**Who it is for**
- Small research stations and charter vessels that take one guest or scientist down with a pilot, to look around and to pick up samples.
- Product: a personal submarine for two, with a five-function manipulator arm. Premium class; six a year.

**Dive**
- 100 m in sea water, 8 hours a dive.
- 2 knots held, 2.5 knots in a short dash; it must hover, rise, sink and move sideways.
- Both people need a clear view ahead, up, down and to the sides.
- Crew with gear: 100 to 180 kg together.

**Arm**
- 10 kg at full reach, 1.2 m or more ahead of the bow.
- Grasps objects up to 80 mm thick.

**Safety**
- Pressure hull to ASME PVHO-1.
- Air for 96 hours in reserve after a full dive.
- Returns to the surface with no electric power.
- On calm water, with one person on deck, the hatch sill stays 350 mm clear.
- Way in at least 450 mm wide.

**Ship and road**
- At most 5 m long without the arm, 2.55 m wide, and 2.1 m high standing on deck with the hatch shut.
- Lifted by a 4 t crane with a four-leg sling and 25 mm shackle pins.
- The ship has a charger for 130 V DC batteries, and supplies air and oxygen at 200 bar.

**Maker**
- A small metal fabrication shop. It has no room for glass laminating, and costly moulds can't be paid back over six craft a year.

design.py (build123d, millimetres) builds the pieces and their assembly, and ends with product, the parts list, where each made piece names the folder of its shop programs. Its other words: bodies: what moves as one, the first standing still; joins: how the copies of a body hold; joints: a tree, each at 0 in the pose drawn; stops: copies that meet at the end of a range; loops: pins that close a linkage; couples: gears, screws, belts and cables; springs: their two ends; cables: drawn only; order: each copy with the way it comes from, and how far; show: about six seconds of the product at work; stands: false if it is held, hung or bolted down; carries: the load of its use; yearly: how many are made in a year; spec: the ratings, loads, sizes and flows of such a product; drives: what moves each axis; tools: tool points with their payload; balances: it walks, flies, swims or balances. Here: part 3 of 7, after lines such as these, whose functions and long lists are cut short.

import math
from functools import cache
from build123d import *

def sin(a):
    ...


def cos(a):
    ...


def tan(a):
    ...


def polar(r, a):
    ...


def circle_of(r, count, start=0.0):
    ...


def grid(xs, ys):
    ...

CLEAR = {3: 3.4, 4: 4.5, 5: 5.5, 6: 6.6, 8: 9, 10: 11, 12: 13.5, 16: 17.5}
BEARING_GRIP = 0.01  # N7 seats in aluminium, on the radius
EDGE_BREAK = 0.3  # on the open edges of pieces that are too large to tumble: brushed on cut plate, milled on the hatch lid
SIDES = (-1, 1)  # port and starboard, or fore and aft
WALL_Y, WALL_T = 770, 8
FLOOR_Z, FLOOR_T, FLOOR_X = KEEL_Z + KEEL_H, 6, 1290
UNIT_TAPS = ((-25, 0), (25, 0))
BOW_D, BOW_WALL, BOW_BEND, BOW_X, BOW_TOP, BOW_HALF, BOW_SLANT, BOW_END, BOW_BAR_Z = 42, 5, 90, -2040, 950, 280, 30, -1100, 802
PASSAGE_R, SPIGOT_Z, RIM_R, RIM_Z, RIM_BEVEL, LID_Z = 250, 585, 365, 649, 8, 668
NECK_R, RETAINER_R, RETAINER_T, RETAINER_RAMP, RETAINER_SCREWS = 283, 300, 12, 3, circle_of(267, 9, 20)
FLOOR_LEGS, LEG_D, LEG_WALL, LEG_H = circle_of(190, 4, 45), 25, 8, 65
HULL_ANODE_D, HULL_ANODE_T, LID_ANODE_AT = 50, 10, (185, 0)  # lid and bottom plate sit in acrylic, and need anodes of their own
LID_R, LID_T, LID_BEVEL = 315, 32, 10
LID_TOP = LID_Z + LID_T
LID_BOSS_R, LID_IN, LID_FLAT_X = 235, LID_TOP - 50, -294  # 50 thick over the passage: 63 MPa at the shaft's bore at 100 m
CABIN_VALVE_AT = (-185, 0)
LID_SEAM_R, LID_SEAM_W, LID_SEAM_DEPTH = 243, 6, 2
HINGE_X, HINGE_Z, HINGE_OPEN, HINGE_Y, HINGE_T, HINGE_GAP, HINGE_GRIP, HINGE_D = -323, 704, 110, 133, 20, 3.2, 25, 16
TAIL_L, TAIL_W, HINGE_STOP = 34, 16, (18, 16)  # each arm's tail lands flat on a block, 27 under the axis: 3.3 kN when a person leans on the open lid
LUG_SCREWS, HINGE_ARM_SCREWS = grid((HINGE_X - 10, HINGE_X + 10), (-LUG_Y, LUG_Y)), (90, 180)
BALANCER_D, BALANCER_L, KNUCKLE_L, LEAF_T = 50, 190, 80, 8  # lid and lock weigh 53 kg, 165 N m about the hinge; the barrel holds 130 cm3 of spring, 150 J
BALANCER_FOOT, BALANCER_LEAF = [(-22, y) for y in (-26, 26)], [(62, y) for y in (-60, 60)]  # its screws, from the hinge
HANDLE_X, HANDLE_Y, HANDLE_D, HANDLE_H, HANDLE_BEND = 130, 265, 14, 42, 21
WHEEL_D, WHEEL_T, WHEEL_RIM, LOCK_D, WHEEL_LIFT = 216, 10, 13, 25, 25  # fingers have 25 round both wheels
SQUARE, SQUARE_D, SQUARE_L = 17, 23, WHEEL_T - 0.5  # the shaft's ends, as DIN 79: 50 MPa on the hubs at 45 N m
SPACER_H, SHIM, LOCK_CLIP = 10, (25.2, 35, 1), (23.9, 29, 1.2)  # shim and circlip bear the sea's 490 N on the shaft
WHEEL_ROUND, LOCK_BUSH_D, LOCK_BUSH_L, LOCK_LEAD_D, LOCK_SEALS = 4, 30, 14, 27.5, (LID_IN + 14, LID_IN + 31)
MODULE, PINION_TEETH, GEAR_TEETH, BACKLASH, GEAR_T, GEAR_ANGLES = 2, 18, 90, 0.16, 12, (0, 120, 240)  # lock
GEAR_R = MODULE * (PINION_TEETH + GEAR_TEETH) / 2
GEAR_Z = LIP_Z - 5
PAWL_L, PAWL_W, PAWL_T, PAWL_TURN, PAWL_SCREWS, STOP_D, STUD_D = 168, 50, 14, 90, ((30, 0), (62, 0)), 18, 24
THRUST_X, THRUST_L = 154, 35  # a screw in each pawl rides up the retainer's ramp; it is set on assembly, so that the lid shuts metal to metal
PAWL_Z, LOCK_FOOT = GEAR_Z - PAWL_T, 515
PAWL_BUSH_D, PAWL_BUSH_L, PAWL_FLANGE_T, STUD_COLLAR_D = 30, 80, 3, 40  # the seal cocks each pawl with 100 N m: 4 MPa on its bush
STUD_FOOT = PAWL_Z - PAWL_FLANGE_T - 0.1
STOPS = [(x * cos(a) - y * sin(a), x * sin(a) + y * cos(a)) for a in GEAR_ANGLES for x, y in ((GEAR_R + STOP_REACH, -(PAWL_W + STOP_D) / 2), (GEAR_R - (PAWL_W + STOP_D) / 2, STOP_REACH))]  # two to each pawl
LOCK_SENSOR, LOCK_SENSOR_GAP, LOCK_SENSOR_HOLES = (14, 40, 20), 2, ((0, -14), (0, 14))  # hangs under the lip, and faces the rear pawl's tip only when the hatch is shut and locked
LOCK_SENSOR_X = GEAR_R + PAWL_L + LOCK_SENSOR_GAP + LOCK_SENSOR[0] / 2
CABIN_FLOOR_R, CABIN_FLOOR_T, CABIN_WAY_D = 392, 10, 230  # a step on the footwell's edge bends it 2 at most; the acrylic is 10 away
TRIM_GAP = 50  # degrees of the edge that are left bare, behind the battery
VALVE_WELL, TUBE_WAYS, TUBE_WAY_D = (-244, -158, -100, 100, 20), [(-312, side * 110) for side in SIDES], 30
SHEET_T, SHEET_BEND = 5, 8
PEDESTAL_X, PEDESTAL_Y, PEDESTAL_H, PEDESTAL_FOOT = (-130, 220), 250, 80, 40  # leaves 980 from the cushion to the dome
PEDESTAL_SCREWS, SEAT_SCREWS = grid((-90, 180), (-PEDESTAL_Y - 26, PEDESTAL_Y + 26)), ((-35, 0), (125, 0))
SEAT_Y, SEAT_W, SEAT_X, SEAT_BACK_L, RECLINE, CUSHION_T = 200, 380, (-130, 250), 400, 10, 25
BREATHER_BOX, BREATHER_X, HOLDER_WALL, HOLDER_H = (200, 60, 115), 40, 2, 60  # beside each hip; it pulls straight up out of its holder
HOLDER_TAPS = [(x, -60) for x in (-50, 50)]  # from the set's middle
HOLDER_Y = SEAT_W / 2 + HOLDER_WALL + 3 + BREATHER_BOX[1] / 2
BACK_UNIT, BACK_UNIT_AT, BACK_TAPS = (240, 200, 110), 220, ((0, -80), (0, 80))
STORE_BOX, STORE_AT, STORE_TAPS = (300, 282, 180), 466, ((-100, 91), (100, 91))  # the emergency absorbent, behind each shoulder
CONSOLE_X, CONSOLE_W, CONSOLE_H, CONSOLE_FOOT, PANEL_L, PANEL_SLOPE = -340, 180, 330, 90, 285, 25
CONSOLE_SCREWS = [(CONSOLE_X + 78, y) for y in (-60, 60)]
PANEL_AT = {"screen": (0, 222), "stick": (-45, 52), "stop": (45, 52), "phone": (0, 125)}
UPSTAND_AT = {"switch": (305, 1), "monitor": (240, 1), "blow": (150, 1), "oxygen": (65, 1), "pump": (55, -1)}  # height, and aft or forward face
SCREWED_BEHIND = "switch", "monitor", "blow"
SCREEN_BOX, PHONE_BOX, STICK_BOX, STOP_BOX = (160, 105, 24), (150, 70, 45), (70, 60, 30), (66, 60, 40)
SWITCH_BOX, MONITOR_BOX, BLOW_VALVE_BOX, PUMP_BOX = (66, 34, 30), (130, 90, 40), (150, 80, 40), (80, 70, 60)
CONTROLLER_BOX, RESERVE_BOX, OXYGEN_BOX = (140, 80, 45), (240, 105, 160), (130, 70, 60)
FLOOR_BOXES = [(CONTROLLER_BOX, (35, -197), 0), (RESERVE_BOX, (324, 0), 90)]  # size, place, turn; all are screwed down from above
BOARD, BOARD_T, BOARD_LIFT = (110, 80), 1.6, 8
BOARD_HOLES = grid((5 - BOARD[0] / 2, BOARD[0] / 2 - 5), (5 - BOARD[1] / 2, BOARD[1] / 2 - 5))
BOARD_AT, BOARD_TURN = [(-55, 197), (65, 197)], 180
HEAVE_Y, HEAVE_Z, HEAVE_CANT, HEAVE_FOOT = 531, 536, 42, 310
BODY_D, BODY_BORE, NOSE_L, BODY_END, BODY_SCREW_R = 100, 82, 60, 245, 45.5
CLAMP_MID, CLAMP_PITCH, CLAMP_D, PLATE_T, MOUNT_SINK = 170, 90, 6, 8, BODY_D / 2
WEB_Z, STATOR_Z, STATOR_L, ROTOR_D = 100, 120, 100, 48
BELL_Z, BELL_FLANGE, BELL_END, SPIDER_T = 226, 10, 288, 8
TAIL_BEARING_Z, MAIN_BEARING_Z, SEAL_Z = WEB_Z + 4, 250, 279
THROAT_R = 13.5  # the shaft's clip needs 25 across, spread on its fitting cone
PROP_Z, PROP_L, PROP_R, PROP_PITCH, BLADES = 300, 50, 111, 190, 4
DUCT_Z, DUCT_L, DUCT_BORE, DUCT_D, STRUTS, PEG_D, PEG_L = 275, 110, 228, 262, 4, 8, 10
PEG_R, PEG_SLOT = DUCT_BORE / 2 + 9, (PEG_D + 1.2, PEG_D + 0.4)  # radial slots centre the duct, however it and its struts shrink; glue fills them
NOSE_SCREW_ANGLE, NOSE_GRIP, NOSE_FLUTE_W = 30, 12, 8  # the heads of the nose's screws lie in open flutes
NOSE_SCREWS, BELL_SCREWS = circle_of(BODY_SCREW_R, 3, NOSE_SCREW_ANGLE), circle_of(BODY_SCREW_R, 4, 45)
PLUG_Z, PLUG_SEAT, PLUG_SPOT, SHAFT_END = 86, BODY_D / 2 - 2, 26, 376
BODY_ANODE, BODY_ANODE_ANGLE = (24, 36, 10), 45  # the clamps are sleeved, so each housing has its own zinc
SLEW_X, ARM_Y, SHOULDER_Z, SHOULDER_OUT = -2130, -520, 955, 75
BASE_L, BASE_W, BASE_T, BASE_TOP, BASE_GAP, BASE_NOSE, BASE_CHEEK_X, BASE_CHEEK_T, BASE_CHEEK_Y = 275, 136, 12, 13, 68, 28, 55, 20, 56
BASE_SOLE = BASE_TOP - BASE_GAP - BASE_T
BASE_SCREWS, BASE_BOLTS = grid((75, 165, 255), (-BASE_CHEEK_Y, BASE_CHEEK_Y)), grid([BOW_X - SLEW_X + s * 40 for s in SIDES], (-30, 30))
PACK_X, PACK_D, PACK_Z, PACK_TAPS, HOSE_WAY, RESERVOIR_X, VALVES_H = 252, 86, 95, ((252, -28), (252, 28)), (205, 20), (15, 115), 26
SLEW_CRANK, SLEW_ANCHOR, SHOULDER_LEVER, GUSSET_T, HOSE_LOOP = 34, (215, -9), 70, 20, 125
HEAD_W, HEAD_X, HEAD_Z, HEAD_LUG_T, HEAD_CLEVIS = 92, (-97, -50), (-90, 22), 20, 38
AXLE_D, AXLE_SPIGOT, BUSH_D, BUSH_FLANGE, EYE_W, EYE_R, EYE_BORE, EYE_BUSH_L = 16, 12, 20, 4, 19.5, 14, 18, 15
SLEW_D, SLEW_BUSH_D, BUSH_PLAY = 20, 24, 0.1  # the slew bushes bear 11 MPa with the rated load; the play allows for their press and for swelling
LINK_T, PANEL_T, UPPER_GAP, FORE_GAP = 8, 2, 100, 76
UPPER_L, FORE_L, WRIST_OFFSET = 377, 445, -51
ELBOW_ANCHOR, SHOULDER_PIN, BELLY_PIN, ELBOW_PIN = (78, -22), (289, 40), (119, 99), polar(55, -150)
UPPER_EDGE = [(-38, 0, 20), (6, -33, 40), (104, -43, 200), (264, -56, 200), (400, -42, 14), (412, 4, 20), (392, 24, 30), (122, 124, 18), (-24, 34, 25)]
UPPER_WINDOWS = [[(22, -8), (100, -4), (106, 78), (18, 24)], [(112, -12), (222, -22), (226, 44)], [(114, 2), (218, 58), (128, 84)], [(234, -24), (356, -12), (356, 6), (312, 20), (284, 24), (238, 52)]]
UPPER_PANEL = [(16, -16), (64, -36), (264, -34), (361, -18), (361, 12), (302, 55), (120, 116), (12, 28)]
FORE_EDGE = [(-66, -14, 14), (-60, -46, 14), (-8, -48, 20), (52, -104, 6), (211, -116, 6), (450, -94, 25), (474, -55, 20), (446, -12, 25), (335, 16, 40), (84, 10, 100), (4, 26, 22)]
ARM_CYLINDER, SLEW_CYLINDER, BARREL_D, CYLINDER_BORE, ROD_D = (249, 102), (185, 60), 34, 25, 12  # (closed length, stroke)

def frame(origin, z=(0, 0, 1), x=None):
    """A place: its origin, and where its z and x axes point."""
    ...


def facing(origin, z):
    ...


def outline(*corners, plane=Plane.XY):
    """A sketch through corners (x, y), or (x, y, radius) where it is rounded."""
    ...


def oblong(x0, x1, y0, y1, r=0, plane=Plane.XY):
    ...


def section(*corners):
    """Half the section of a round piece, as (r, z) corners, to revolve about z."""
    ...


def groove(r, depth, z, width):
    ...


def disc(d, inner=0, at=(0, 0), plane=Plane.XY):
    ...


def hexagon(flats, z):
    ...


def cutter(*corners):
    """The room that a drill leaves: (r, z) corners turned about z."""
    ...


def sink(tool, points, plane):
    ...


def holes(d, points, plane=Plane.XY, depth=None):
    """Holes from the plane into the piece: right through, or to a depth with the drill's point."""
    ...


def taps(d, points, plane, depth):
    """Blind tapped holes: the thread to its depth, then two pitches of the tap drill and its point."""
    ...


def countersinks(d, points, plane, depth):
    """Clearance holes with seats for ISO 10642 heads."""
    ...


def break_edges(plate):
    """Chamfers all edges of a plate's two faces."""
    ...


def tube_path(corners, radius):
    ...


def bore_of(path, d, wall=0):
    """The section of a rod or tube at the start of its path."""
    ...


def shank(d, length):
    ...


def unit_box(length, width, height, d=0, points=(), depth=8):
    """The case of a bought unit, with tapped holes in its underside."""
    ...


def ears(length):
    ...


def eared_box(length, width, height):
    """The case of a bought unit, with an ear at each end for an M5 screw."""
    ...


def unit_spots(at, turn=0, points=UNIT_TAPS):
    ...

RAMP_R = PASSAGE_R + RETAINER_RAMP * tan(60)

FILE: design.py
@cache
def make_retainer():
    with BuildPart() as retainer:
        revolve(section((PASSAGE_R, 0), (RETAINER_R, 0), (RETAINER_R, RETAINER_T), (RAMP_R, RETAINER_T), (PASSAGE_R, RETAINER_T - RETAINER_RAMP)))
        countersinks(8, RETAINER_SCREWS, Plane.XY.offset(RETAINER_T), RETAINER_T)
        taps(3, unit_spots((LOCK_SENSOR_X, 0), points=LOCK_SENSOR_HOLES), Plane.XY.offset(RETAINER_T), 6.5)  # they point aft, and stay empty at the bottom plate
    return retainer.part


@cache
def make_retainer_gasket():
    with BuildPart() as gasket:
        extrude(disc(2 * RETAINER_R - 2, 2 * NECK_R + 1), 5)
    return gasket.part


# ---- Hatch


def lid_plan():
    with BuildSketch() as plan:
        Circle(LID_R)
        split(bisect_by=Plane.YZ.offset(LID_FLAT_X))
    return plan.sketch


@cache
def make_hatch_lid():
    top, land, inside = Plane.XY.offset(LID_TOP), facing((0, 0, LID_Z), (0, 0, -1)), facing((0, 0, LID_IN), (0, 0, -1))
    bore, lead = LOCK_D / 2, LOCK_LEAD_D / 2
    with BuildPart() as lid:
        revolve(section((bore, LID_IN + (lead - bore) / tan(30)), (lead, LID_IN), (LID_BOSS_R, LID_IN), (LID_BOSS_R, LID_Z), (LID_R, LID_Z), (LID_R, LID_TOP - LID_BEVEL), (LID_R - LID_BEVEL, LID_TOP),
                        (LOCK_BUSH_D / 2, LID_TOP), (LOCK_BUSH_D / 2, LID_TOP - LOCK_BUSH_L), (bore, LID_TOP - LOCK_BUSH_L)))
        split(bisect_by=Plane.YZ.offset(LID_FLAT_X))  # room for the counterbalance
        extrude(disc(2 * LID_SEAM_R + LID_SEAM_W, 2 * LID_SEAM_R - LID_SEAM_W, plane=top), -LID_SEAM_DEPTH, mode=Mode.SUBTRACT)
        level = lambda z: lid.edges().filter_by_position(Axis.Z, z, z).filter_by(Plane.XY)
        seam = level(LID_TOP).filter_by(GeomType.CIRCLE).filter_by(lambda edge: abs(edge.radius - LID_SEAM_R) < LID_SEAM_W)
        rim = level(LID_Z).filter_by(lambda edge: (edge @ 0.5 - Vector(0, 0, LID_Z)).length > LID_BOSS_R + 1)
        chamfer([*seam, *rim, level(LID_IN).sort_by(SortBy.LENGTH)[-1]], EDGE_BREAK)
        split(bisect_by=Plane((LID_FLAT_X + EDGE_BREAK, 0, LID_TOP), z_dir=(1, 0, -1)))
        holes(18.5, [CABIN_VALVE_AT])
        sink(cutter((0, 0), (10, 0), (10, -20), (0, -20)), [CABIN_VALVE_AT], top)  # M20 x 1.5
        taps(8, grid([HINGE_X + x for x in HINGE_ARM_SCREWS], (-HINGE_Y, HINGE_Y)), top, 18)
        taps(8, [(HINGE_X + x, y) for x, y in BALANCER_LEAF], top, 15)
        taps(6, [LID_ANODE_AT], top, 13)
        taps(12, [polar(GEAR_R, a) for a in GEAR_ANGLES] + [(x, -y) for x, y in STOPS], inside, 19)
        countersinks(6, grid((-HANDLE_X, HANDLE_X), (-HANDLE_Y, HANDLE_Y)), land, LID_T)
    return lid.part


@cache
def cabin_valve():
    """Levels the cabin with the air outside before the hatch is unlocked, by its cap or by its knob. The sea's pressure holds it shut."""
    with BuildPart() as valve:
        revolve(section((0, -85), (9, -85, 3), (9, -68), (5, -66), (5, -58), (9, -56), (9, -17), (10, -16), (10, 0), (13, 0), (13, 10), (17, 10), (17, 18, 4), (0, 18)))
        extrude(hexagon(27, 0), 8)
    return valve.part


@cache
def make_hinge_lug():
    foot, toe = LID_Z - HINGE_Z, TAIL_W / 2 + HINGE_STOP[0]
    with BuildPart() as lug:
        extrude(outline((-17, foot), (toe, foot), (toe, foot + HINGE_STOP[1] + 4), (17, 17, 14), (-17, 17, 16)), HINGE_T)
        holes(12, [(0, 0)])
        taps(6, [(-10, 0), (10, 0)], facing((0, foot, HINGE_T / 2), (0, -1, 0)), 13)
    return lug.part


@cache
def make_hinge_stop():
    with BuildPart() as stop:
        extrude(oblong(0, HINGE_STOP[0], 0, HINGE_STOP[1]), HINGE_T)
    return stop.part


@cache
def make_hinge_arm():
    seat = LID_TOP - HINGE_Z
    shut = lambda x, z: (x * cos(HINGE_OPEN) + z * sin(HINGE_OPEN), z * cos(HINGE_OPEN) - x * sin(HINGE_OPEN))  # the tail points down when the hatch is open
    tail = [(*shut(-TAIL_W / 2, -TAIL_L), 3), (*shut(TAIL_W / 2, -TAIL_L), 1), shut(TAIL_W / 2, -17)]
    with BuildPart() as arm:
        extrude(outline((213, seat), (213, seat + 25, 5), (-6, seat + 25, 20), *tail, (-12, -17, 10), (14, -17, 12), (22, seat)), HINGE_T)
        holes(HINGE_D + 0.1, [(0, 0)])
        countersinks(8, [(x, 0) for x in HINGE_ARM_SCREWS], facing((0, seat + 25, HINGE_T / 2), (0, 1, 0)), 25)
    return arm.part


@cache
def balancer_foot():
    """The fixed leaf of the counterbalance hinge, about the hinge's axis."""
    foot, axis = LID_Z - HINGE_Z, Plane.XZ
    with BuildPart() as leaf:
        extrude(outline((-32, foot), (5, foot), (5, 0), (-20, 0), (-32, foot + 18), plane=axis), KNUCKLE_L / 2, both=True)
        extrude(disc(BALANCER_D, plane=axis), KNUCKLE_L / 2, both=True)
        extrude(disc(16, plane=axis), BALANCER_L / 2 - 5, both=True)
        holes(8, BALANCER_FOOT, facing((0, 0, foot), (0, 0, -1)), 14)
    return leaf.part


@cache
def balancer_leaf():
    seat, axis, gap = LID_TOP - HINGE_Z, Plane.XZ, KNUCKLE_L / 2 + 0.2
    with BuildPart() as leaf:
        extrude(oblong(0, 78, seat, seat + LEAF_T, plane=axis), BALANCER_L / 2, both=True)
        extrude(disc(BALANCER_D, plane=axis), BALANCER_L / 2, both=True)
        extrude(disc(BALANCER_D + 6, plane=axis), gap, both=True, mode=Mode.SUBTRACT)
        extrude(disc(16.1, plane=axis), BALANCER_L / 2 - 4, both=True, mode=Mode.SUBTRACT)
        countersinks(8, BALANCER_LEAF, Plane.XY.offset(seat + LEAF_T), LEAF_T)
    return leaf.part


@cache
def shoulder_screw():
    r = HINGE_D / 2
    with BuildPart() as screw:
        revolve(section((0, 11), (11.2, 11), (12, 10.2), (12, 0), (r - 0.02, 0), (r - 0.02, -HINGE_GRIP), (6, -HINGE_GRIP), *shank(12, HINGE_GRIP + 18)))
        extrude(hexagon(8, 11), -6, mode=Mode.SUBTRACT)
    return screw.part


HANDLE_CORNERS = [(-HANDLE_X, 0, 0), (-HANDLE_X, 0, HANDLE_H), (HANDLE_X, 0, HANDLE_H), (HANDLE_X, 0, 0)]


@cache
def make_hatch_handle():
    path = tube_path(HANDLE_CORNERS, HANDLE_BEND)
    with BuildPart() as handle:
        sweep(bore_of(path, HANDLE_D), path)
        taps(6, [(-HANDLE_X, 0), (HANDLE_X, 0)], Plane.XY.rotated((180, 0, 0)), 11)
    return handle.part


def teeth(count, z):
    """An involute wheel, 20 degrees, with a tooth on the x axis."""
    pitch = MODULE * count / 2
    base, root, tip = pitch * cos(20), pitch - 1.25 * MODULE, pitch + MODULE
    involute = lambda r: math.degrees(math.sqrt((r / base) ** 2 - 1) - math.acos(base / r)) if r > base else 0
    half = lambda r: 90 / count - math.degrees(BACKLASH / 4 / pitch) + involute(pitch) - involute(r)
    start, edges = max(base, root), []
    for k in range(count):
        spot = lambda r, side, turn=0: (*polar(r, 360 * (k + turn) / count + side * half(r)), z)
        for side in SIDES:
            edges.append(Edge.make_three_point_arc(spot(start, side), spot((start + tip) / 2, side), spot(tip, side)))
            if start > root:
                edges.append(Edge.make_line(spot(root, side), spot(start, side)))
        edges += [Edge.make_line(spot(tip, -1), spot(tip, 1)), Edge.make_line(spot(root, 1), spot(root, -1, 1))]
    return Face(Wire(edges))


LOCK_R, LOCK_TOP, PINION_R, GEAR_TIP_R = LOCK_D / 2 - 0.03, LID_TOP + WHEEL_LIFT, MODULE * (PINION_TEETH / 2 + 1), MODULE * (GEAR_TEETH / 2 + 1)
LOCK_CLIP_Z, LOCK_ENDS = LID_TOP + SPACER_H + SHIM[2] + 0.1, (LOCK_FOOT - SQUARE_L, LOCK_TOP + SQUARE_L)

LOCK_SECTION = [(0, LOCK_ENDS[0]), (SQUARE_D / 2 - 0.5, LOCK_ENDS[0]), (SQUARE_D / 2, LOCK_ENDS[0] + 0.5), (SQUARE_D / 2, LOCK_FOOT), (LOCK_R, LOCK_FOOT), (LOCK_R, GEAR_Z), (PINION_R, GEAR_Z), (PINION_R, GEAR_Z + GEAR_T + 2),
                (LOCK_R, GEAR_Z + GEAR_T + 2), (LOCK_R, LID_IN - 6), (18, LID_IN - 6), (18, LID_IN - 0.1), (LOCK_R, LID_IN - 0.1), *[c for z in LOCK_SEALS for c in groove(LOCK_R, 1.9, z, 3.4)],
                *groove(LOCK_R, LOCK_R - LOCK_CLIP[0] / 2, LOCK_CLIP_Z + 0.55, 1.3), (LOCK_R, LOCK_TOP - 1), (LOCK_R - 0.4, LOCK_TOP), (SQUARE_D / 2, LOCK_TOP), (SQUARE_D / 2, LOCK_ENDS[1] - 0.5), (SQUARE_D / 2 - 0.5, LOCK_ENDS[1]), (0, LOCK_ENDS[1])]
STUD_R, STUD_END = STUD_D / 2 - 0.03, [(4.7, LID_IN), (4.7, LID_IN + 4), (6, LID_IN + 4), (6, LID_IN + 14.8), (4.8, LID_IN + 16), (0, LID_IN + 16)]  # M12, with its relief
STUD_COLLAR_Z = PAWL_Z + PAWL_BUSH_L + 0.15
STUD_SECTION = [(0, STUD_FOOT), (STUD_R - 0.5, STUD_FOOT), (STUD_R, STUD_FOOT + 0.5), (STUD_R, STUD_COLLAR_Z), (STUD_COLLAR_D / 2, STUD_COLLAR_Z), (STUD_COLLAR_D / 2, LID_IN), *STUD_END]
STOP_SECTION = [(0, PAWL_Z), (STOP_D / 2 - 1, PAWL_Z), (STOP_D / 2, PAWL_Z + 1), (STOP_D / 2, LID_IN), *STUD_END]
PAWL_BUSH_SECTION = [(STUD_D / 2 + 0.02, -PAWL_FLANGE_T), (18, -PAWL_FLANGE_T), (18, 0), (PAWL_BUSH_D / 2 + 0.02, 0), (PAWL_BUSH_D / 2 + 0.02, PAWL_T + GEAR_T), (PAWL_BUSH_D / 2 - 0.2, PAWL_T + GEAR_T + 1),
                     (PAWL_BUSH_D / 2 - 0.2, PAWL_BUSH_L), (STUD_D / 2 + 0.5, PAWL_BUSH_L), (STUD_D / 2 + 0.02, PAWL_BUSH_L - 0.5)]
SPACER_SECTION = [(LOCK_D / 2 + 0.1, 0.3 - LOCK_BUSH_L), (LOCK_BUSH_D / 2 - 0.5, 0.3 - LOCK_BUSH_L), (LOCK_BUSH_D / 2 + 0.04, 1.3 - LOCK_BUSH_L), (LOCK_BUSH_D / 2 + 0.04, 0), (20, 0), (20, SPACER_H), (LOCK_D / 2 + 0.1, SPACER_H)]
GEAR_WINDOWS, GEAR_PHASE, HUB_HALF = circle_of(58, 6, 30), 180 / GEAR_TEETH, SQUARE / 2 + 0.03


@cache
def make_lock_shaft():
    with BuildPart() as shaft:
        revolve(section(*LOCK_SECTION))
        extrude(disc(3 * PINION_R, plane=Plane.XY.offset(GEAR_Z)) - teeth(PINION_TEETH, GEAR_Z), GEAR_T + 2, dir=(0, 0, 1), mode=Mode.SUBTRACT)
        for way, z in zip(SIDES, LOCK_ENDS):
            end = facing((0, 0, z), (0, 0, way))
            extrude(disc(2 * LOCK_D, plane=end) - oblong(-SQUARE / 2, SQUARE / 2, -SQUARE / 2, SQUARE / 2, plane=end), SQUARE_L, dir=(0, 0, -way), mode=Mode.SUBTRACT)
            taps(8, [(0, 0)], end, 16)
    return shaft.part


@cache
def make_lock_gear():
    with BuildPart() as gear:
        extrude(teeth(GEAR_TEETH, 0), GEAR_T, dir=(0, 0, 1))
        holes(PAWL_BUSH_D, [(0, 0)])
        holes(25, GEAR_WINDOWS)
        holes(6, [polar(x, -GEAR_PHASE) for x, _ in PAWL_SCREWS])
    return gear.part


@cache
def make_gear_stud():
    with BuildPart() as stud:
        revolve(section(*STUD_SECTION))
        taps(10, [(0, 0)], facing((0, 0, STUD_FOOT), (0, 0, -1)), 21)
        holes(6, [(0, LID_IN - 8)], Plane.XZ)  # for a tommy bar
    return stud.part


@cache
def make_stop_post():
    with BuildPart() as post:
        revolve(section(*STOP_SECTION))
        holes(6, [(0, LID_IN - 30)], Plane.XZ)  # for a tommy bar
    return post.part


@cache
def make_pawl():
    with BuildPart() as pawl:
        extrude(outline((-PAWL_W / 2, -PAWL_W / 2, 19), (PAWL_L, -PAWL_W / 2, 14), (PAWL_L, PAWL_W / 2, 14), (-PAWL_W / 2, PAWL_W / 2, 19)), PAWL_T)
        holes(PAWL_BUSH_D, [(0, 0)])
        holes(10, [(THRUST_X, 0)])
        countersinks(6, PAWL_SCREWS, Plane.XY.rotated((180, 0, 0)), PAWL_T)
    return pawl.part


@cache
def make_pawl_bush():
    with BuildPart() as bush:
        revolve(section(*PAWL_BUSH_SECTION))
    return bush.part


@cache
def thrust_screw():
    with BuildPart() as screw:
        revolve(section((0, 0), (5, 0), (5, 5 - THRUST_L), (4, 4 - THRUST_L), (4, -THRUST_L, 1.5), (0, -THRUST_L)))
        extrude(hexagon(5, 0), -6, mode=Mode.SUBTRACT)
    return screw.part


@cache
def lock_sensor():
    """Senses toward -x; its lead leaves at the back."""
    with BuildPart() as sensor:
        add(unit_box(*LOCK_SENSOR))
        holes(CLEAR[3], LOCK_SENSOR_HOLES)
    return sensor.part


@cache
def make_handwheel():
    with BuildPart() as wheel:
        revolve(section((WHEEL_D / 2 - WHEEL_RIM, 0), (WHEEL_D / 2, 0, WHEEL_ROUND), (WHEEL_D / 2, WHEEL_T, WHEEL_ROUND), (WHEEL_D / 2 - WHEEL_RIM, WHEEL_T)))
        extrude(disc(44), WHEEL_T)
        for k in range(3):
            extrude(oblong(0, WHEEL_D / 2 - 5, -7, 7, plane=Plane.XY.rotated((0, 0, 90 + 120 * k))), WHEEL_T)
        extrude(oblong(-HUB_HALF, HUB_HALF, -HUB_HALF, HUB_HALF), WHEEL_T, mode=Mode.SUBTRACT)
    return wheel.part


@cache
def make_wheel_spacer():
    """Lines the lid's bore on the sea's side of the seals, so that steel and aluminium don't meet there."""
    with BuildPart() as spacer:
        revolve(section(*SPACER_SECTION))
    return spacer.part


# ---- Inside the cabin

BOARD_SCREWS = [p for at in BOARD_AT for p in unit_spots(at, BOARD_TURN, BOARD_HOLES)]
EAR_SCREWS = [p for box, at, turn in FLOOR_BOXES for p in unit_spots(at, turn, ears(box[0]))]


@cache
def make_floor_leg():
    with BuildPart() as leg:
        extrude(disc(LEG_D, LEG_D - 2 * LEG_WALL), LEG_H)
    return leg.part


@cache
def make_cabin_floor():
    with BuildPart() as floor:
        extrude(disc(2 * CABIN_FLOOR_R), CABIN_FLOOR_T)
        holes(CLEAR[8], FLOOR_LEGS)
        holes(5, PEDESTAL_SCREWS + CONSOLE_SCREWS + EAR_SCREWS)
        holes(3, BOARD_SCREWS)
        holes(CABIN_WAY_D, [(0, 0)])  # over the penetrators
        extrude(oblong(*VALVE_WELL), CABIN_FLOOR_T, mode=Mode.SUBTRACT)
        holes(TUBE_WAY_D, TUBE_WAYS)
    return floor.part


@cache
def floor_trim():
    r, t = CABIN_FLOOR_R, CABIN_FLOOR_T
    with BuildPart() as trim:
        revolve(section((r - 6, -1.5), (r + 1.5, -1.5), (r + 1.5, t + 1.5), (r - 6, t + 1.5), (r - 6, t), (r, t), (r, 0), (r - 6, 0)), revolution_arc=360 - TRIM_GAP)
    return trim.part


@cache
def well_trim():
    x0, x1, y0, y1, r = VALVE_WELL
    well = lambda out, z: oblong(x0 - out, x1 + out, y0 - out, y1 + out, r + out, Plane.XY.offset(z))
    with BuildPart() as trim:
        extrude(well(4, -1.5), CABIN_FLOOR_T + 3)
        extrude(well(5, 0) - well(0, 0), CABIN_FLOOR_T, dir=(0, 0, 1), mode=Mode.SUBTRACT)
        extrude(well(-1.5, -1.5), CABIN_FLOOR_T + 3, mode=Mode.SUBTRACT)
    return trim.part


def folded(corners, width):
    """Sheet folded along (x, y) corners of its middle line, width along z."""
    path = tube_path([(*c, 0) for c in corners], SHEET_BEND + SHEET_T / 2)
    sweep(oblong(-width / 2, width / 2, -SHEET_T / 2, SHEET_T / 2, plane=Plane(path @ 0, x_dir=(0, 0, 1), z_dir=path % 0)), path)


HALF_T = SHEET_T / 2
PEDESTAL_L, PEDESTAL_MID = PEDESTAL_X[1] - PEDESTAL_X[0], sum(PEDESTAL_X) / 2
PEDESTAL_FOLD = [(s * y, z) for s in SIDES for y, z in [(PEDESTAL_Y + PEDESTAL_FOOT, HALF_T), (PEDESTAL_Y, HALF_T), (PEDESTAL_Y, PEDESTAL_H - HALF_T)][::-s]]
SEAT_FOLD = [(SEAT_X[0], HALF_T), (SEAT_X[1], HALF_T), (SEAT_X[1] + SEAT_BACK_L * sin(RECLINE), HALF_T + SEAT_BACK_L * cos(RECLINE))]
CONSOLE_FOLD = [(CONSOLE_X + CONSOLE_FOOT, HALF_T), (CONSOLE_X, HALF_T), (CONSOLE_X, CONSOLE_H), (CONSOLE_X - PANEL_L * cos(PANEL_SLOPE), CONSOLE_H + PANEL_L * sin(PANEL_SLOPE))]
SEAT_FRONT = frame((*SEAT_FOLD[1], 0), (-cos(RECLINE), sin(RECLINE), 0), (0, 0, 1)) * Pos(0, 0, HALF_T)  # the face of a seat's back, y up along it
PANEL = frame((*CONSOLE_FOLD[2], 0), (sin(PANEL_SLOPE), cos(PANEL_SLOPE), 0), (0, 0, -1)) * Pos(0, 0, HALF_T)  # the console's face, y away from the crew
UPSTAND = {name: frame((CONSOLE_X + face * HALF_T, z, 0), (face, 0, 0), (0, 0, -face)) for name, (z, face) in UPSTAND_AT.items()}  # y up


@cache
def make_pedestal():
    with BuildPart() as pedestal:
        folded(PEDESTAL_FOLD, PEDESTAL_L)
        holes(CLEAR[5], [(y, PEDESTAL_MID - x) for x, y in PEDESTAL_SCREWS], Plane.XZ)
        holes(5, [(s * SEAT_Y, PEDESTAL_MID - x) for s in SIDES for x, _ in SEAT_SCREWS], Plane.XZ)
    return pedestal.part


@cache
def make_seat_pan():
    with BuildPart() as pan:
        folded(SEAT_FOLD, SEAT_W)
        countersinks(5, [*SEAT_SCREWS, *[(BREATHER_X + x, side * (HOLDER_Y + y)) for side in SIDES for x, y in HOLDER_TAPS]], facing((0, SHEET_T, 0), (0, 1, 0)), SHEET_T)
        countersinks(5, [(x, BACK_UNIT_AT + y) for x, y in BACK_TAPS] + [(x, STORE_AT - y) for x, y in STORE_TAPS], Plane(SEAT_FRONT), SHEET_T)
    return pan.part


@cache
def breather_holder():
    """Its flange lies under the seat; its sprung sides grip the set."""
    x, y = BREATHER_BOX[0] / 2, BREATHER_BOX[1] / 2
    with BuildPart() as holder:
        extrude(oblong(-x - HOLDER_WALL, x + HOLDER_WALL, -y - HOLDER_WALL, y + HOLDER_WALL, 6, Plane.XY.offset(-6)), HOLDER_H + 6)
        extrude(oblong(-x, x, -y, y, 4), HOLDER_H, mode=Mode.SUBTRACT)
        extrude(oblong(-70, 70, -75, 0, 8), -6)
        holes(5, HOLDER_TAPS)
    return holder.part


@cache
def absorbent_case():
    length, width, height = STORE_BOX
    with BuildPart() as case:
        add(unit_box(*STORE_BOX, 5, STORE_TAPS))
        extrude(oblong(-length / 2 + 20, length / 2 - 20, 20, height - 20, 10, Plane.XZ.offset(width / 2)), 4)  # its tear-off lid
    return case.part


@cache
def make_cushion():
    with BuildPart() as cushion:
        extrude(oblong(10 - SEAT_W / 2, SEAT_W / 2 - 10, 0, 345, 40), CUSHION_T)
        holes(26, [(0, x - SEAT_X[0]) for x, _ in SEAT_SCREWS])  # a key reaches the screws of the seat, and of the unit on its back
    return cushion.part


@cache
def make_console():
    with BuildPart() as console:
        folded(CONSOLE_FOLD, CONSOLE_W)
        holes(CLEAR[5], CONSOLE_SCREWS, facing((0, SHEET_T, 0), (0, 1, 0)), 2 * SHEET_T)
        holes(CLEAR[4], [p for at in PANEL_AT.values() for p in unit_spots(at)], Plane(PANEL), 2 * SHEET_T)
        for name in SCREWED_BEHIND:
            holes(CLEAR[4], UNIT_TAPS, Plane(UPSTAND[name]), 2 * SHEET_T)
        holes(5, ears(OXYGEN_BOX[0]), Plane(UPSTAND["oxygen"]), 2 * SHEET_T)
        countersinks(4, UNIT_TAPS, Plane(UPSTAND["pump"] * Pos(0, 0, -SHEET_T) * Rot(180, 0, 0)), SHEET_T)  # under the oxygen panel
    return console.part


@cache
def joystick():
    with BuildPart() as stick:
        add(unit_box(*STICK_BOX, 4, UNIT_TAPS))
        revolve(section((0, 30), (22, 30), (8, 52), (8, 60), (15, 70), (15, 120, 12), (0, 120)))
    return stick.part


@cache
def stop_button():
    with BuildPart() as button:
        add(unit_box(*STOP_BOX, 4, UNIT_TAPS))
        revolve(section((0, 40), (11, 40), (11, 52), (20, 52), (20, 64, 8), (0, 64)))
    return button.part


@cache
def main_switch():
    with BuildPart() as switch:
        add(unit_box(*SWITCH_BOX, 4, UNIT_TAPS))
        extrude(disc(22, plane=Plane.XY.offset(SWITCH_BOX[2])), 6)
        extrude(oblong(-2, 2, -10, 10, plane=Plane.XY.offset(SWITCH_BOX[2] + 6)), 16)  # its key
    return switch.part


@cache
def blow_valve():
    face = Plane.XY.offset(BLOW_VALVE_BOX[2])
    with BuildPart() as valve:
        add(unit_box(*BLOW_VALVE_BOX, 4, UNIT_TAPS))
        for side in SIDES:
            extrude(disc(50, at=(side * 44, 0), plane=face), 8)  # the gauges of depth and of air
        extrude(oblong(-7, 7, -30, 10, 6, face), 18)  # its lever
    return valve.part


@cache
def oxygen_panel():
    face = Plane.XY.offset(OXYGEN_BOX[2])
    with BuildPart() as panel:
        add(eared_box(*OXYGEN_BOX))
        extrude(oblong(-8, 8, -28, 28, 6, face), 8)  # the flow meter
        for side in SIDES:
            extrude(disc(24, at=(side * 34, 0), plane=face), 10)  # a valve for each bottle
    return panel.part


@cache
def hand_pump():
    lever = Plane.XY.offset(35)
    with BuildPart() as pump:
        add(unit_box(*PUMP_BOX, 4, UNIT_TAPS))
        revolve(outline((0, 30), (6, 30), (6, 150), (11, 155), (11, 240, 8), (0, 240), plane=lever), Axis(lever.origin, (0, 1, 0)))
        extrude(disc(26, at=(0, 15), plane=Plane.XY.offset(PUMP_BOX[2])), 12)  # chooses weight or buoy
        extrude(disc(5, at=(15, PUMP_BOX[2] + 5), plane=Plane.YZ), 22, both=True)  # its safety pin
    return pump.part


@cache
def make_output_board():
    with BuildPart() as board:
        extrude(oblong(-BOARD[0] / 2, BOARD[0] / 2, -BOARD[1] / 2, BOARD[1] / 2), BOARD_T)
        holes(3.2, BOARD_HOLES)
    return board.part


# ---- Thrusters

R_OUT, R_IN = BODY_D / 2, BODY_BORE / 2
BODY_SECTION = [(R_IN - 3, NOSE_L), (R_OUT, NOSE_L), (R_OUT, BODY_END), (R_IN + 0.8, BODY_END), (R_IN, BODY_END - 2), (R_IN, WEB_Z), (R_IN - 3, WEB_Z)]
WEB_SECTION = [(13, WEB_Z), (R_IN - 0.52, WEB_Z), (R_IN - 0.02, WEB_Z + 0.5), (R_IN - 0.02, WEB_Z + 14), (16.5, WEB_Z + 14), (16 - BEARING_GRIP, WEB_Z + 13.5), (16 - BEARING_GRIP, TAIL_BEARING_Z - 0.5), (13, TAIL_BEARING_Z - 0.5)]
BELL_SECTION = [(18, BELL_Z), (R_IN - 0.85, BELL_Z), (R_IN - 0.05, BELL_Z + 0.8), (R_IN - 0.05, BELL_Z + 6), (R_IN - 2.35, BELL_Z + 6), (R_IN - 2.35, BELL_Z + 10), (R_IN - 0.05, BELL_Z + 10), (R_IN - 0.05, BODY_END),
                (R_OUT, BODY_END), (R_OUT, BODY_END + BELL_FLANGE), (36, BODY_END + BELL_FLANGE), (36, BODY_END + BELL_FLANGE + SPIDER_T), (28, BELL_END), (15.5, BELL_END), (15, BELL_END - 0.5), (15, SEAL_Z), (THROAT_R, SEAL_Z),
                (THROAT_R, MAIN_BEARING_Z + 22), (15.5, MAIN_BEARING_Z + 22), (15.5, MAIN_BEARING_Z + 20), (17.5, MAIN_BEARING_Z + 20), (17.5, MAIN_BEARING_Z), (18.5, MAIN_BEARING_Z), (18.5, MAIN_BEARING_Z - 1.6), (17.5, MAIN_BEARING_Z - 1.6), (17.5, BELL_Z + 0.5)]
SHAFT_SECTION = [(0, TAIL_BEARING_Z - 1), (7, TAIL_BEARING_Z - 1), (7.5, TAIL_BEARING_Z - 0.5), (7.5, TAIL_BEARING_Z + 9), (9.5, TAIL_BEARING_Z + 9), (10, TAIL_BEARING_Z + 9.5), (10, STATOR_Z + STATOR_L - 5), (11, STATOR_Z + STATOR_L - 5),
                 (11, MAIN_BEARING_Z), (8.5, MAIN_BEARING_Z), (8.5, MAIN_BEARING_Z + 20), (8.1, MAIN_BEARING_Z + 20), (8.1, MAIN_BEARING_Z + 21.1), (8.5, MAIN_BEARING_Z + 21.1), (8.5, PROP_Z - 1), (7, PROP_Z),
                 (7, PROP_Z + PROP_L - 4), (4.8, PROP_Z + PROP_L - 4), (4.8, PROP_Z + PROP_L), (6, PROP_Z + PROP_L), (6, SHAFT_END - 7.2), (4.8, SHAFT_END - 6), (0, SHAFT_END - 6)]
DRIVE_PIN_Z, DRIVE_PIN_D = PROP_Z + 6, 6
PLATE_HALF, CLAMP_HOLES = CLAMP_PITCH / 2 + 15, grid([s * (BODY_D + CLAMP_D) / 2 for s in SIDES], [s * CLAMP_PITCH / 2 for s in SIDES])
ON_BODY = frame((*polar(R_OUT, BODY_ANODE_ANGLE), PLUG_Z), (*polar(1, BODY_ANODE_ANGLE), 0), (0, 0, 1))


@cache
def make_thruster_plate():
    with BuildPart() as plate:
        extrude(oblong(-68, 68, -PLATE_HALF, PLATE_HALF, 10), PLATE_T)
        holes(CLEAR[CLAMP_D], CLAMP_HOLES)
    return plate.part


@cache
def make_heave_bracket():
    """A strut from the floor to the side wall, square to its thruster."""
    lean = Plane(Pos(HEAVE_Y, HEAVE_Z) * Rot(0, 0, -HEAVE_CANT))
    with BuildPart() as bracket:
        extrude(oblong(-400, 400, -PLATE_HALF, PLATE_HALF, plane=lean), PLATE_T)
        extrude(oblong(0, WALL_Y, HEAVE_FOOT, FLOOR_Z), PLATE_T, mode=Mode.INTERSECT)
        break_edges(bracket)
        holes(CLEAR[CLAMP_D], CLAMP_HOLES, lean)
    return bracket.part


@cache
def make_thruster_body():
    with BuildPart() as body:
        revolve(section(*BODY_SECTION))
        taps(4, NOSE_SCREWS, facing((0, 0, NOSE_L), (0, 0, -1)), 10)
        taps(4, BELL_SCREWS, Plane.XY.offset(BODY_END), 10)
        holes(16, [(0, 0)], facing((0, R_OUT, PLUG_Z), (0, 1, 0)), 14)
        holes(PLUG_SPOT, [(0, 0)], facing((0, PLUG_SEAT, PLUG_Z), (0, -1, 0)), 10)  # spot face
        holes(8, [(0, 0)], facing((R_OUT, 0, PLUG_Z), (1, 0, 0)), 14)  # oil is filled here
        taps(5, [(0, 0)], Plane(ON_BODY), 7.5)
    return body.part


@cache
def thruster_anode():
    width, length, height = BODY_ANODE
    with BuildPart() as anode:
        extrude(oblong(-length / 2, length / 2, -width / 2, width / 2, 6, Plane.XY.offset(-3)), height + 3)
        extrude(disc(BODY_D, at=(0, -R_OUT), plane=Plane.YZ), length, both=True, mode=Mode.SUBTRACT)
        countersinks(5, [(0, 0)], Plane.XY.offset(height), height + 3)
    return anode.part


@cache
def make_bearing_web():
    with BuildPart() as web:
        revolve(section(*WEB_SECTION))
        holes(10, circle_of(28, 3, 90))  # oil and leads pass here
    return web.part


@cache
def make_end_bell():
    with BuildPart() as bell:
        revolve(section(*BELL_SECTION))
        holes(CLEAR[4], BELL_SCREWS)
    return bell.part


@cache
def make_thruster_shaft():
    with BuildPart() as shaft:
        revolve(section(*SHAFT_SECTION))
        holes(DRIVE_PIN_D, [(0, DRIVE_PIN_Z)], Plane.XZ)
    return shaft.part


@cache
def make_thruster_nose():
    seat, heads = NOSE_L - 1.6, facing((0, 0, NOSE_L - NOSE_GRIP), (0, 0, -1))
    with BuildPart() as nose:
        revolve(section((3, 0), (R_OUT, 0, 42), (R_OUT, NOSE_L), (42.4, NOSE_L), (42.4, seat), (35, seat), (35, 12, 28), (3, 12)))
        holes(CLEAR[4], NOSE_SCREWS, heads, NOSE_GRIP + 2)
        with BuildSketch(heads):
            with PolarLocations(BODY_SCREW_R + NOSE_FLUTE_W / 2, len(NOSE_SCREWS), NOSE_SCREW_ANGLE):
                SlotCenterToCenter(NOSE_FLUTE_W, NOSE_FLUTE_W)
        extrude(amount=NOSE_L, mode=Mode.SUBTRACT)
    return nose.part


@cache
def bladder():
    with BuildPart() as part:
        revolve(section((0, 24), (30, 24, 12), (33, NOSE_L - 2), (42, NOSE_L - 2), (42, NOSE_L), (31.2, NOSE_L), (28.2, 26, 10), (0, 26)))
    return part.part


@cache
def make_duct():
    with BuildPart() as duct:
        revolve(section((DUCT_BORE / 2 + 4, DUCT_Z, 3), (DUCT_D / 2, DUCT_Z, 6), (DUCT_D / 2 - 1, DUCT_Z + 35, 150), (DUCT_BORE / 2 + 6, DUCT_Z + DUCT_L, 2), (DUCT_BORE / 2 + 1, DUCT_Z + DUCT_L, 2), (DUCT_BORE / 2, DUCT_Z + 30, 150)))
        with BuildSketch(Plane.XY.offset(DUCT_Z)):
            with PolarLocations(PEG_R, STRUTS):
                SlotOverall(*PEG_SLOT)  # for the struts' pegs
        extrude(amount=PEG_L + 2, mode=Mode.SUBTRACT)
    return duct.part


@cache
def make_duct_spider():
    z, tip = BODY_END + BELL_FLANGE, PEG_R
    with BuildPart() as spider:
        extrude(disc(BODY_D, 72.4, plane=Plane.XY.offset(z)), SPIDER_T)
        for k in range(STRUTS):
            blade = Plane.XZ.rotated((0, 0, 360 * k / STRUTS))
            extrude(outline((40, z), (52, z), (tip + 5, DUCT_Z - 12, 5), (tip + 5, DUCT_Z), (tip - 14, DUCT_Z), (40, z + SPIDER_T + 6), plane=blade), 5, both=True)
        for spot in circle_of(tip, STRUTS):
            extrude(disc(PEG_D, at=spot, plane=Plane.XY.offset(DUCT_Z)), PEG_L)
        holes(CLEAR[4], BELL_SCREWS)
    return spider.part


@cache
def make_propeller():
    with BuildPart() as blade:
        for r, chord, thick in ((18, 36, 13), (50, 52, 9), (80, 66, 6), (PROP_R + 2, 74, 3.5)):
            with BuildSketch(Plane.YZ.offset(r)):
                with Locations((0, PROP_Z + PROP_L / 2)):
                    Ellipse(chord / 2, thick / 2, rotation=math.degrees(math.atan(PROP_PITCH / (2 * math.pi * r))))
        loft()
        extrude(disc(2 * PROP_R, plane=Plane.XY.offset(PROP_Z)), PROP_L, mode=Mode.INTERSECT)
    with BuildPart() as propeller:
        revolve(section((0, PROP_Z), (28, PROP_Z), (26, PROP_Z + 38), (16, PROP_Z + PROP_L), (0, PROP_Z + PROP_L)))
        add([Rot(0, 0, 360 * k / BLADES) * blade.part for k in range(BLADES)])
        holes(14.2, [(0, 0)])
        extrude(oblong(-DRIVE_PIN_D / 2 - 0.1, DRIVE_PIN_D / 2 + 0.1, -21, 21, plane=Plane.XY.offset(PROP_Z)), DRIVE_PIN_Z + DRIVE_PIN_D / 2 - PROP_Z, mode=Mode.SUBTRACT)  # for the drive pin
    return propeller.part


@cache
def circlip(inner, outer, t):
    with BuildPart() as clip:
        extrude(disc(outer, inner), t)
        extrude(outline((0, 0), polar(outer, -12), polar(outer, 12)), t, mode=Mode.SUBTRACT)
    return clip.part


# ---- Manipulator: base and slew head


@cache
def make_arm_gusset():
    top, slope = SHOULDER_Z + BASE_SOLE - BASE_T, lambda y: BOW_TOP + BOW_D / 2 / cos(BOW_SLANT) - (-y - BOW_HALF) * tan(BOW_SLANT)
    with BuildPart() as gusset:
        extrude(outline(*[(y, slope(y)) for y in (ARM_Y - 52, ARM_Y + 45)], (ARM_Y + 45, top), (ARM_Y - 52, top)), GUSSET_T)
    return gusset.part


@cache
def make_arm_pad():
    with BuildPart() as pad:
        extrude(oblong(BASE_BOLTS[0][0] - 18, BASE_BOLTS[-1][0] + 18, -60, 52, 8), BASE_T)
        holes(CLEAR[10], BASE_BOLTS)
    return pad.part


def base_plan():
    return outline((-BASE_NOSE, -BASE_NOSE * 0.7, 18), (BASE_CHEEK_X, -BASE_W / 2, 10), (BASE_L, -BASE_W / 2, 5), (BASE_L, BASE_W / 2, 5), (BASE_CHEEK_X, BASE_W / 2, 10), (-BASE_NOSE, BASE_NOSE * 0.7, 18))


@cache
def make_base_sole():
    with BuildPart() as sole:
        extrude(base_plan(), BASE_T)
        break_edges(sole)
        holes(AXLE_SPIGOT, [(0, 0), SLEW_ANCHOR])
        holes(10, BASE_BOLTS)
        holes(11, PACK_TAPS)  # for the power pack's screws and their key
        countersinks(8, BASE_SCREWS, Plane.XY.rotated((180, 0, 0)), BASE_T)
    return sole.part


@cache
def make_base_top():
    with BuildPart() as top:
        extrude(base_plan(), BASE_T)
        break_edges(top)
        holes(AXLE_SPIGOT, [(0, 0), SLEW_ANCHOR])
        holes(CLEAR[6], PACK_TAPS)
        holes(26, [HOSE_WAY])
        countersinks(8, BASE_SCREWS, Plane.XY.offset(BASE_T), BASE_T)
    return top.part


@cache
def make_base_cheek():
    with BuildPart() as cheek:
        extrude(oblong(BASE_CHEEK_X, BASE_L, 0, BASE_GAP), BASE_CHEEK_T)
        for y, way in ((0, -1), (BASE_GAP, 1)):
            taps(8, [(x, 0) for x, _ in BASE_SCREWS[::2]], facing((0, y, BASE_CHEEK_T / 2), (0, way, 0)), 16)
    return cheek.part


LUG_TOP, LUG_BOTTOM = BASE_TOP - BUSH_FLANGE, BASE_TOP - BASE_GAP + BUSH_FLANGE
HEAD_PLAN = [(HEAD_X[0], -HEAD_W / 2), (-20, -HEAD_W / 2), (16, -HEAD_W / 2 - 3, 13), (24, 0, 30), (16, 20, 20), (-40, HEAD_W / 2), (HEAD_X[0], HEAD_W / 2)]
CLEVIS_BACK, CLEVIS_R = HEAD_X[1] - 6, 8
PIN_LOCKS = [frame((AXLE_D / 2, -SLEW_CRANK, LUG_TOP - HEAD_LUG_T / 2), (1, 0, 0)), frame((-SHOULDER_OUT - AXLE_D / 2, (HEAD_W + HEAD_CLEVIS) / 4, -SHOULDER_LEVER), (-1, 0, 0))]  # where set screws bear on the pins


@cache
def make_slew_head():
    with BuildPart() as head:
        extrude(outline(*HEAD_PLAN, plane=Plane.XY.offset(HEAD_Z[0])), HEAD_Z[1] - HEAD_Z[0])
        for z0, z1 in ((HEAD_Z[0], LUG_BOTTOM), (LUG_BOTTOM + HEAD_LUG_T, LUG_TOP - HEAD_LUG_T), (LUG_TOP, HEAD_Z[1])):
            extrude(oblong(HEAD_X[1], 60, -60, 60, plane=Plane.XY.offset(z0)), z1 - z0, mode=Mode.SUBTRACT)
        extrude(oblong(-130, CLEVIS_BACK, -HEAD_CLEVIS / 2, HEAD_CLEVIS / 2, CLEVIS_R, Plane.XY.offset(HEAD_Z[0])), HEAD_Z[1] - HEAD_Z[0], mode=Mode.SUBTRACT)
        holes(SLEW_BUSH_D, [(0, 0)])
        holes(AXLE_D, [(0, -SLEW_CRANK)])
        holes(BUSH_D, [(-SHOULDER_OUT, 0)], Plane.XZ)
        holes(AXLE_D, [(-SHOULDER_OUT, -SHOULDER_LEVER)], Plane.XZ)
        for at in PIN_LOCKS:
            holes(5, [(0, 0)], Plane(at).offset(16), 18)
    return head.part


def axle_section(gap, spigot, d=AXLE_D, spigot_d=AXLE_SPIGOT, stock=0):
    """A pin with a spigot at each end; stock is what is left on it to grind."""
    r, s, end = d / 2 - 0.03, spigot_d / 2 - 0.02, gap / 2 + spigot
    half = [(0, end), (s - 0.4, end), (s + stock, end - 0.4 - stock), (s + stock, gap / 2), (r - 0.4, gap / 2), (r + stock, gap / 2 - 0.4 - stock)]
    return half + [(r, -z) for r, z in half[::-1]]


UPPER_AXLE, FORE_AXLE, BASE_AXLE = (UPPER_GAP, LINK_T - 1), (FORE_GAP, LINK_T - 1), (BASE_GAP, BASE_T - 1)  # between the shoulders, and each spigot


def axle(gap, spigot):
    with BuildPart() as pin:
        revolve(section(*axle_section(gap, spigot)))
        for way in SIDES:
            taps(8, [(0, 0)], facing((0, 0, way * (gap / 2 + spigot)), (0, 0, way)), 18)
    return pin.part


@cache
def make_upper_axle():
    return axle(*UPPER_AXLE)


@cache
def make_fore_axle():
    return axle(*FORE_AXLE)


@cache
def make_base_axle():
    return axle(*BASE_AXLE)


def waisted(corners):
    """The slew axle's section with its waist, which the slew cylinder's rod passes."""
    middle = len(corners) // 2
    return [*corners[:middle], *groove(corners[middle][0], corners[middle][0] - AXLE_D / 2, 0, BASE_GAP - 2 * (BUSH_FLANGE + HEAD_LUG_T))[::-1], *corners[middle:]]


@cache
def make_slew_axle():
    gap, spigot = BASE_AXLE
    with BuildPart() as pin:
        revolve(section(*waisted(axle_section(gap, spigot, SLEW_D))))
        for way in SIDES:
            taps(8, [(0, 0)], facing((0, 0, way * (gap / 2 + spigot)), (0, 0, way)), 18)
    return pin.part


def bush_section(axle_d, d, length):
    bore, r = (axle_d + BUSH_PLAY) / 2, d / 2 + 0.02
    return [(bore, BUSH_FLANGE - 0.1), (d / 2 + 4, BUSH_FLANGE - 0.1), (d / 2 + 4, 0), (r, 0), (r, 0.5 - length), (d / 2 - 0.5, -length), (bore, -length)]


BUSH_SECTION, SLEW_BUSH_SECTION = bush_section(AXLE_D, BUSH_D, LINK_T), bush_section(SLEW_D, SLEW_BUSH_D, HEAD_LUG_T)
SLEEVE_D, SLEEVE_BORE = 22, 16.5
UPPER_SLEEVE, FORE_SLEEVE, BASE_SLEEVE, HEAD_SLEEVE = UPPER_GAP / 2 - PANEL_T - 10, FORE_GAP / 2 - 10, BASE_GAP / 2 - 10, HEAD_CLEVIS / 2 - 10


@cache
def make_joint_bush():
    with BuildPart() as bush:
        revolve(section(*BUSH_SECTION))
    return bush.part


@cache
def make_slew_bush():
    with BuildPart() as bush:
        revolve(section(*SLEW_BUSH_SECTION))
    return bush.part


@cache
def low_screw():
    with BuildPart() as screw:
        revolve(section((0, 1.5), (7.5, 1.5), (8, 1), (8, 0), (4, 0), *shank(8, 16)))
        extrude(hexagon(4, 1.5), -3.5, mode=Mode.SUBTRACT)
    return screw.part


def sleeve(length):
    with BuildPart() as tube:
        extrude(disc(SLEEVE_D, SLEEVE_BORE), length)
    return tube.part


@cache
def make_upper_sleeve():
    return sleeve(UPPER_SLEEVE)


@cache
def make_fore_sleeve():
    return sleeve(FORE_SLEEVE)


@cache
def make_base_sleeve():
    return sleeve(BASE_SLEEVE)


@cache
def make_head_sleeve():
    return sleeve(HEAD_SLEEVE)

@cache
def barrel(closed, stroke):
    """A cylinder's body along x from its eye."""
    end = closed - 32
    with BuildPart() as body:
        revolve(outline((22, 0), (22, BARREL_D / 2, 4), (end, BARREL_D / 2, 2), (end, ROD_D / 2 + 0.05), (end - 12, ROD_D / 2 + 0.05), (end - 12, CYLINDER_BORE / 2), (end - 32 - stroke, CYLINDER_BORE / 2), (end - 32 - stroke, 0)), Axis.X)
        extrude(disc(2 * EYE_R), EYE_W / 2, both=True)
        extrude(oblong(0, 27, 3 - EYE_R, EYE_R - 3), EYE_W / 2, both=True)
        holes(EYE_BORE, [(0, 0)])
    return body.part


@cache
def piston_rod(stroke):
    with BuildPart() as rod:
        revolve(outline((-10, 0), (-10, ROD_D / 2), (-44 - stroke, ROD_D / 2), (-44 - stroke, CYLINDER_BORE / 2 - 0.05), (-64 - stroke, CYLINDER_BORE / 2 - 0.05), (-64 - stroke, 0)), Axis.X)
        extrude(disc(2 * EYE_R), EYE_W / 2, both=True)
        holes(EYE_BORE, [(0, 0)])
    return rod.part


@cache
def pack_manifold():
    with BuildPart() as block:
        extrude(oblong(PACK_X - 23, PACK_X + 23, -48, 48, 4), PACK_Z + 18)
        extrude(oblong(40, 185, -48, 48, 4), VALVES_H)
        extrude(oblong(180, PACK_X, 36, 48), VALVES_H)
        extrude(oblong(44, RESERVOIR_X[1] - 4, -20, 20), PACK_Z - BASE_TOP - BASE_T)
        axis = Plane.XY.offset(PACK_Z - BASE_TOP - BASE_T)
        (front, back), r = RESERVOIR_X, PACK_D / 2
        revolve(outline((front + 3, 0), (front + 3, r - 14), (front, r - 12), (front, r + 2, 6), (front + 18, r + 2), (front + 18, r), (back - 12, r), (back - 12, r + 3), (back, r + 3), (back, 0), plane=axis), Axis(axis.origin, (1, 0, 0)))
        for x, y, z in ((front + 40, 0, axis.origin.Z + r - 2), (back - 24, 0, axis.origin.Z + r - 2), (PACK_X, 22, PACK_Z + 18)):
            extrude(hexagon(14, z).moved(Pos(x, y)), 9)  # fill, bleed and relief plugs
        for k in range(5):
            extrude(disc(12, at=(60 + 26 * k, VALVES_H / 2), plane=Plane.XZ.offset(48)), 8)  # the flow regulators' screws
        extrude(disc(PACK_D - 26, plane=facing((PACK_X - 23, 0, axis.origin.Z), (1, 0, 0))), 6, mode=Mode.SUBTRACT)
        holes(6, PACK_TAPS, Plane.XY.rotated((180, 0, 0)), 14)
    return block.part


@cache
def pump_motor():
    length = PACK_X - 23 - RESERVOIR_X[1]
    with BuildPart() as motor:
        revolve(section((0, -6), (PACK_D / 2 - 13, -6), (PACK_D / 2 - 13, 0), (PACK_D / 2, 0), (PACK_D / 2, length), (0, length)))
    return motor.part


# ---- Manipulator: links


def windowed(edge, windows, t):
    extrude(outline(*edge), t)
    for window in windows:
        extrude(outline(*[(*c, 3) for c in window]), t, mode=Mode.SUBTRACT)


UPPER_PINS = [(0, 0), (UPPER_L, 0), ELBOW_ANCHOR, SHOULDER_PIN, BELLY_PIN]


@cache
def make_upper_plate():
    with BuildPart() as plate:
        windowed(UPPER_EDGE, UPPER_WINDOWS, LINK_T)
        break_edges(plate)
        holes(AXLE_SPIGOT, UPPER_PINS)
    return plate.part


@cache
def make_upper_panel():
    with BuildPart() as panel:
        extrude(outline(*[(*c, 4) for c in UPPER_PANEL]), PANEL_T)
        break_edges(panel)
        holes(AXLE_D + 1, UPPER_PINS[2:])
    return panel.part


def cover_seat(x):
    """Where a screw of the cover stands on the forearm's front edge, facing out."""
    a, b = (Vector(c[:2]) for c in (FORE_EDGE[3:5] if x < FORE_EDGE[4][0] else FORE_EDGE[4:6]))
    return frame(a + (b - a) * ((x - a.X) / (b.X - a.X)), tuple((b - a).cross(Vector(0, 0, 1)).normalized()), (0, 0, 1))
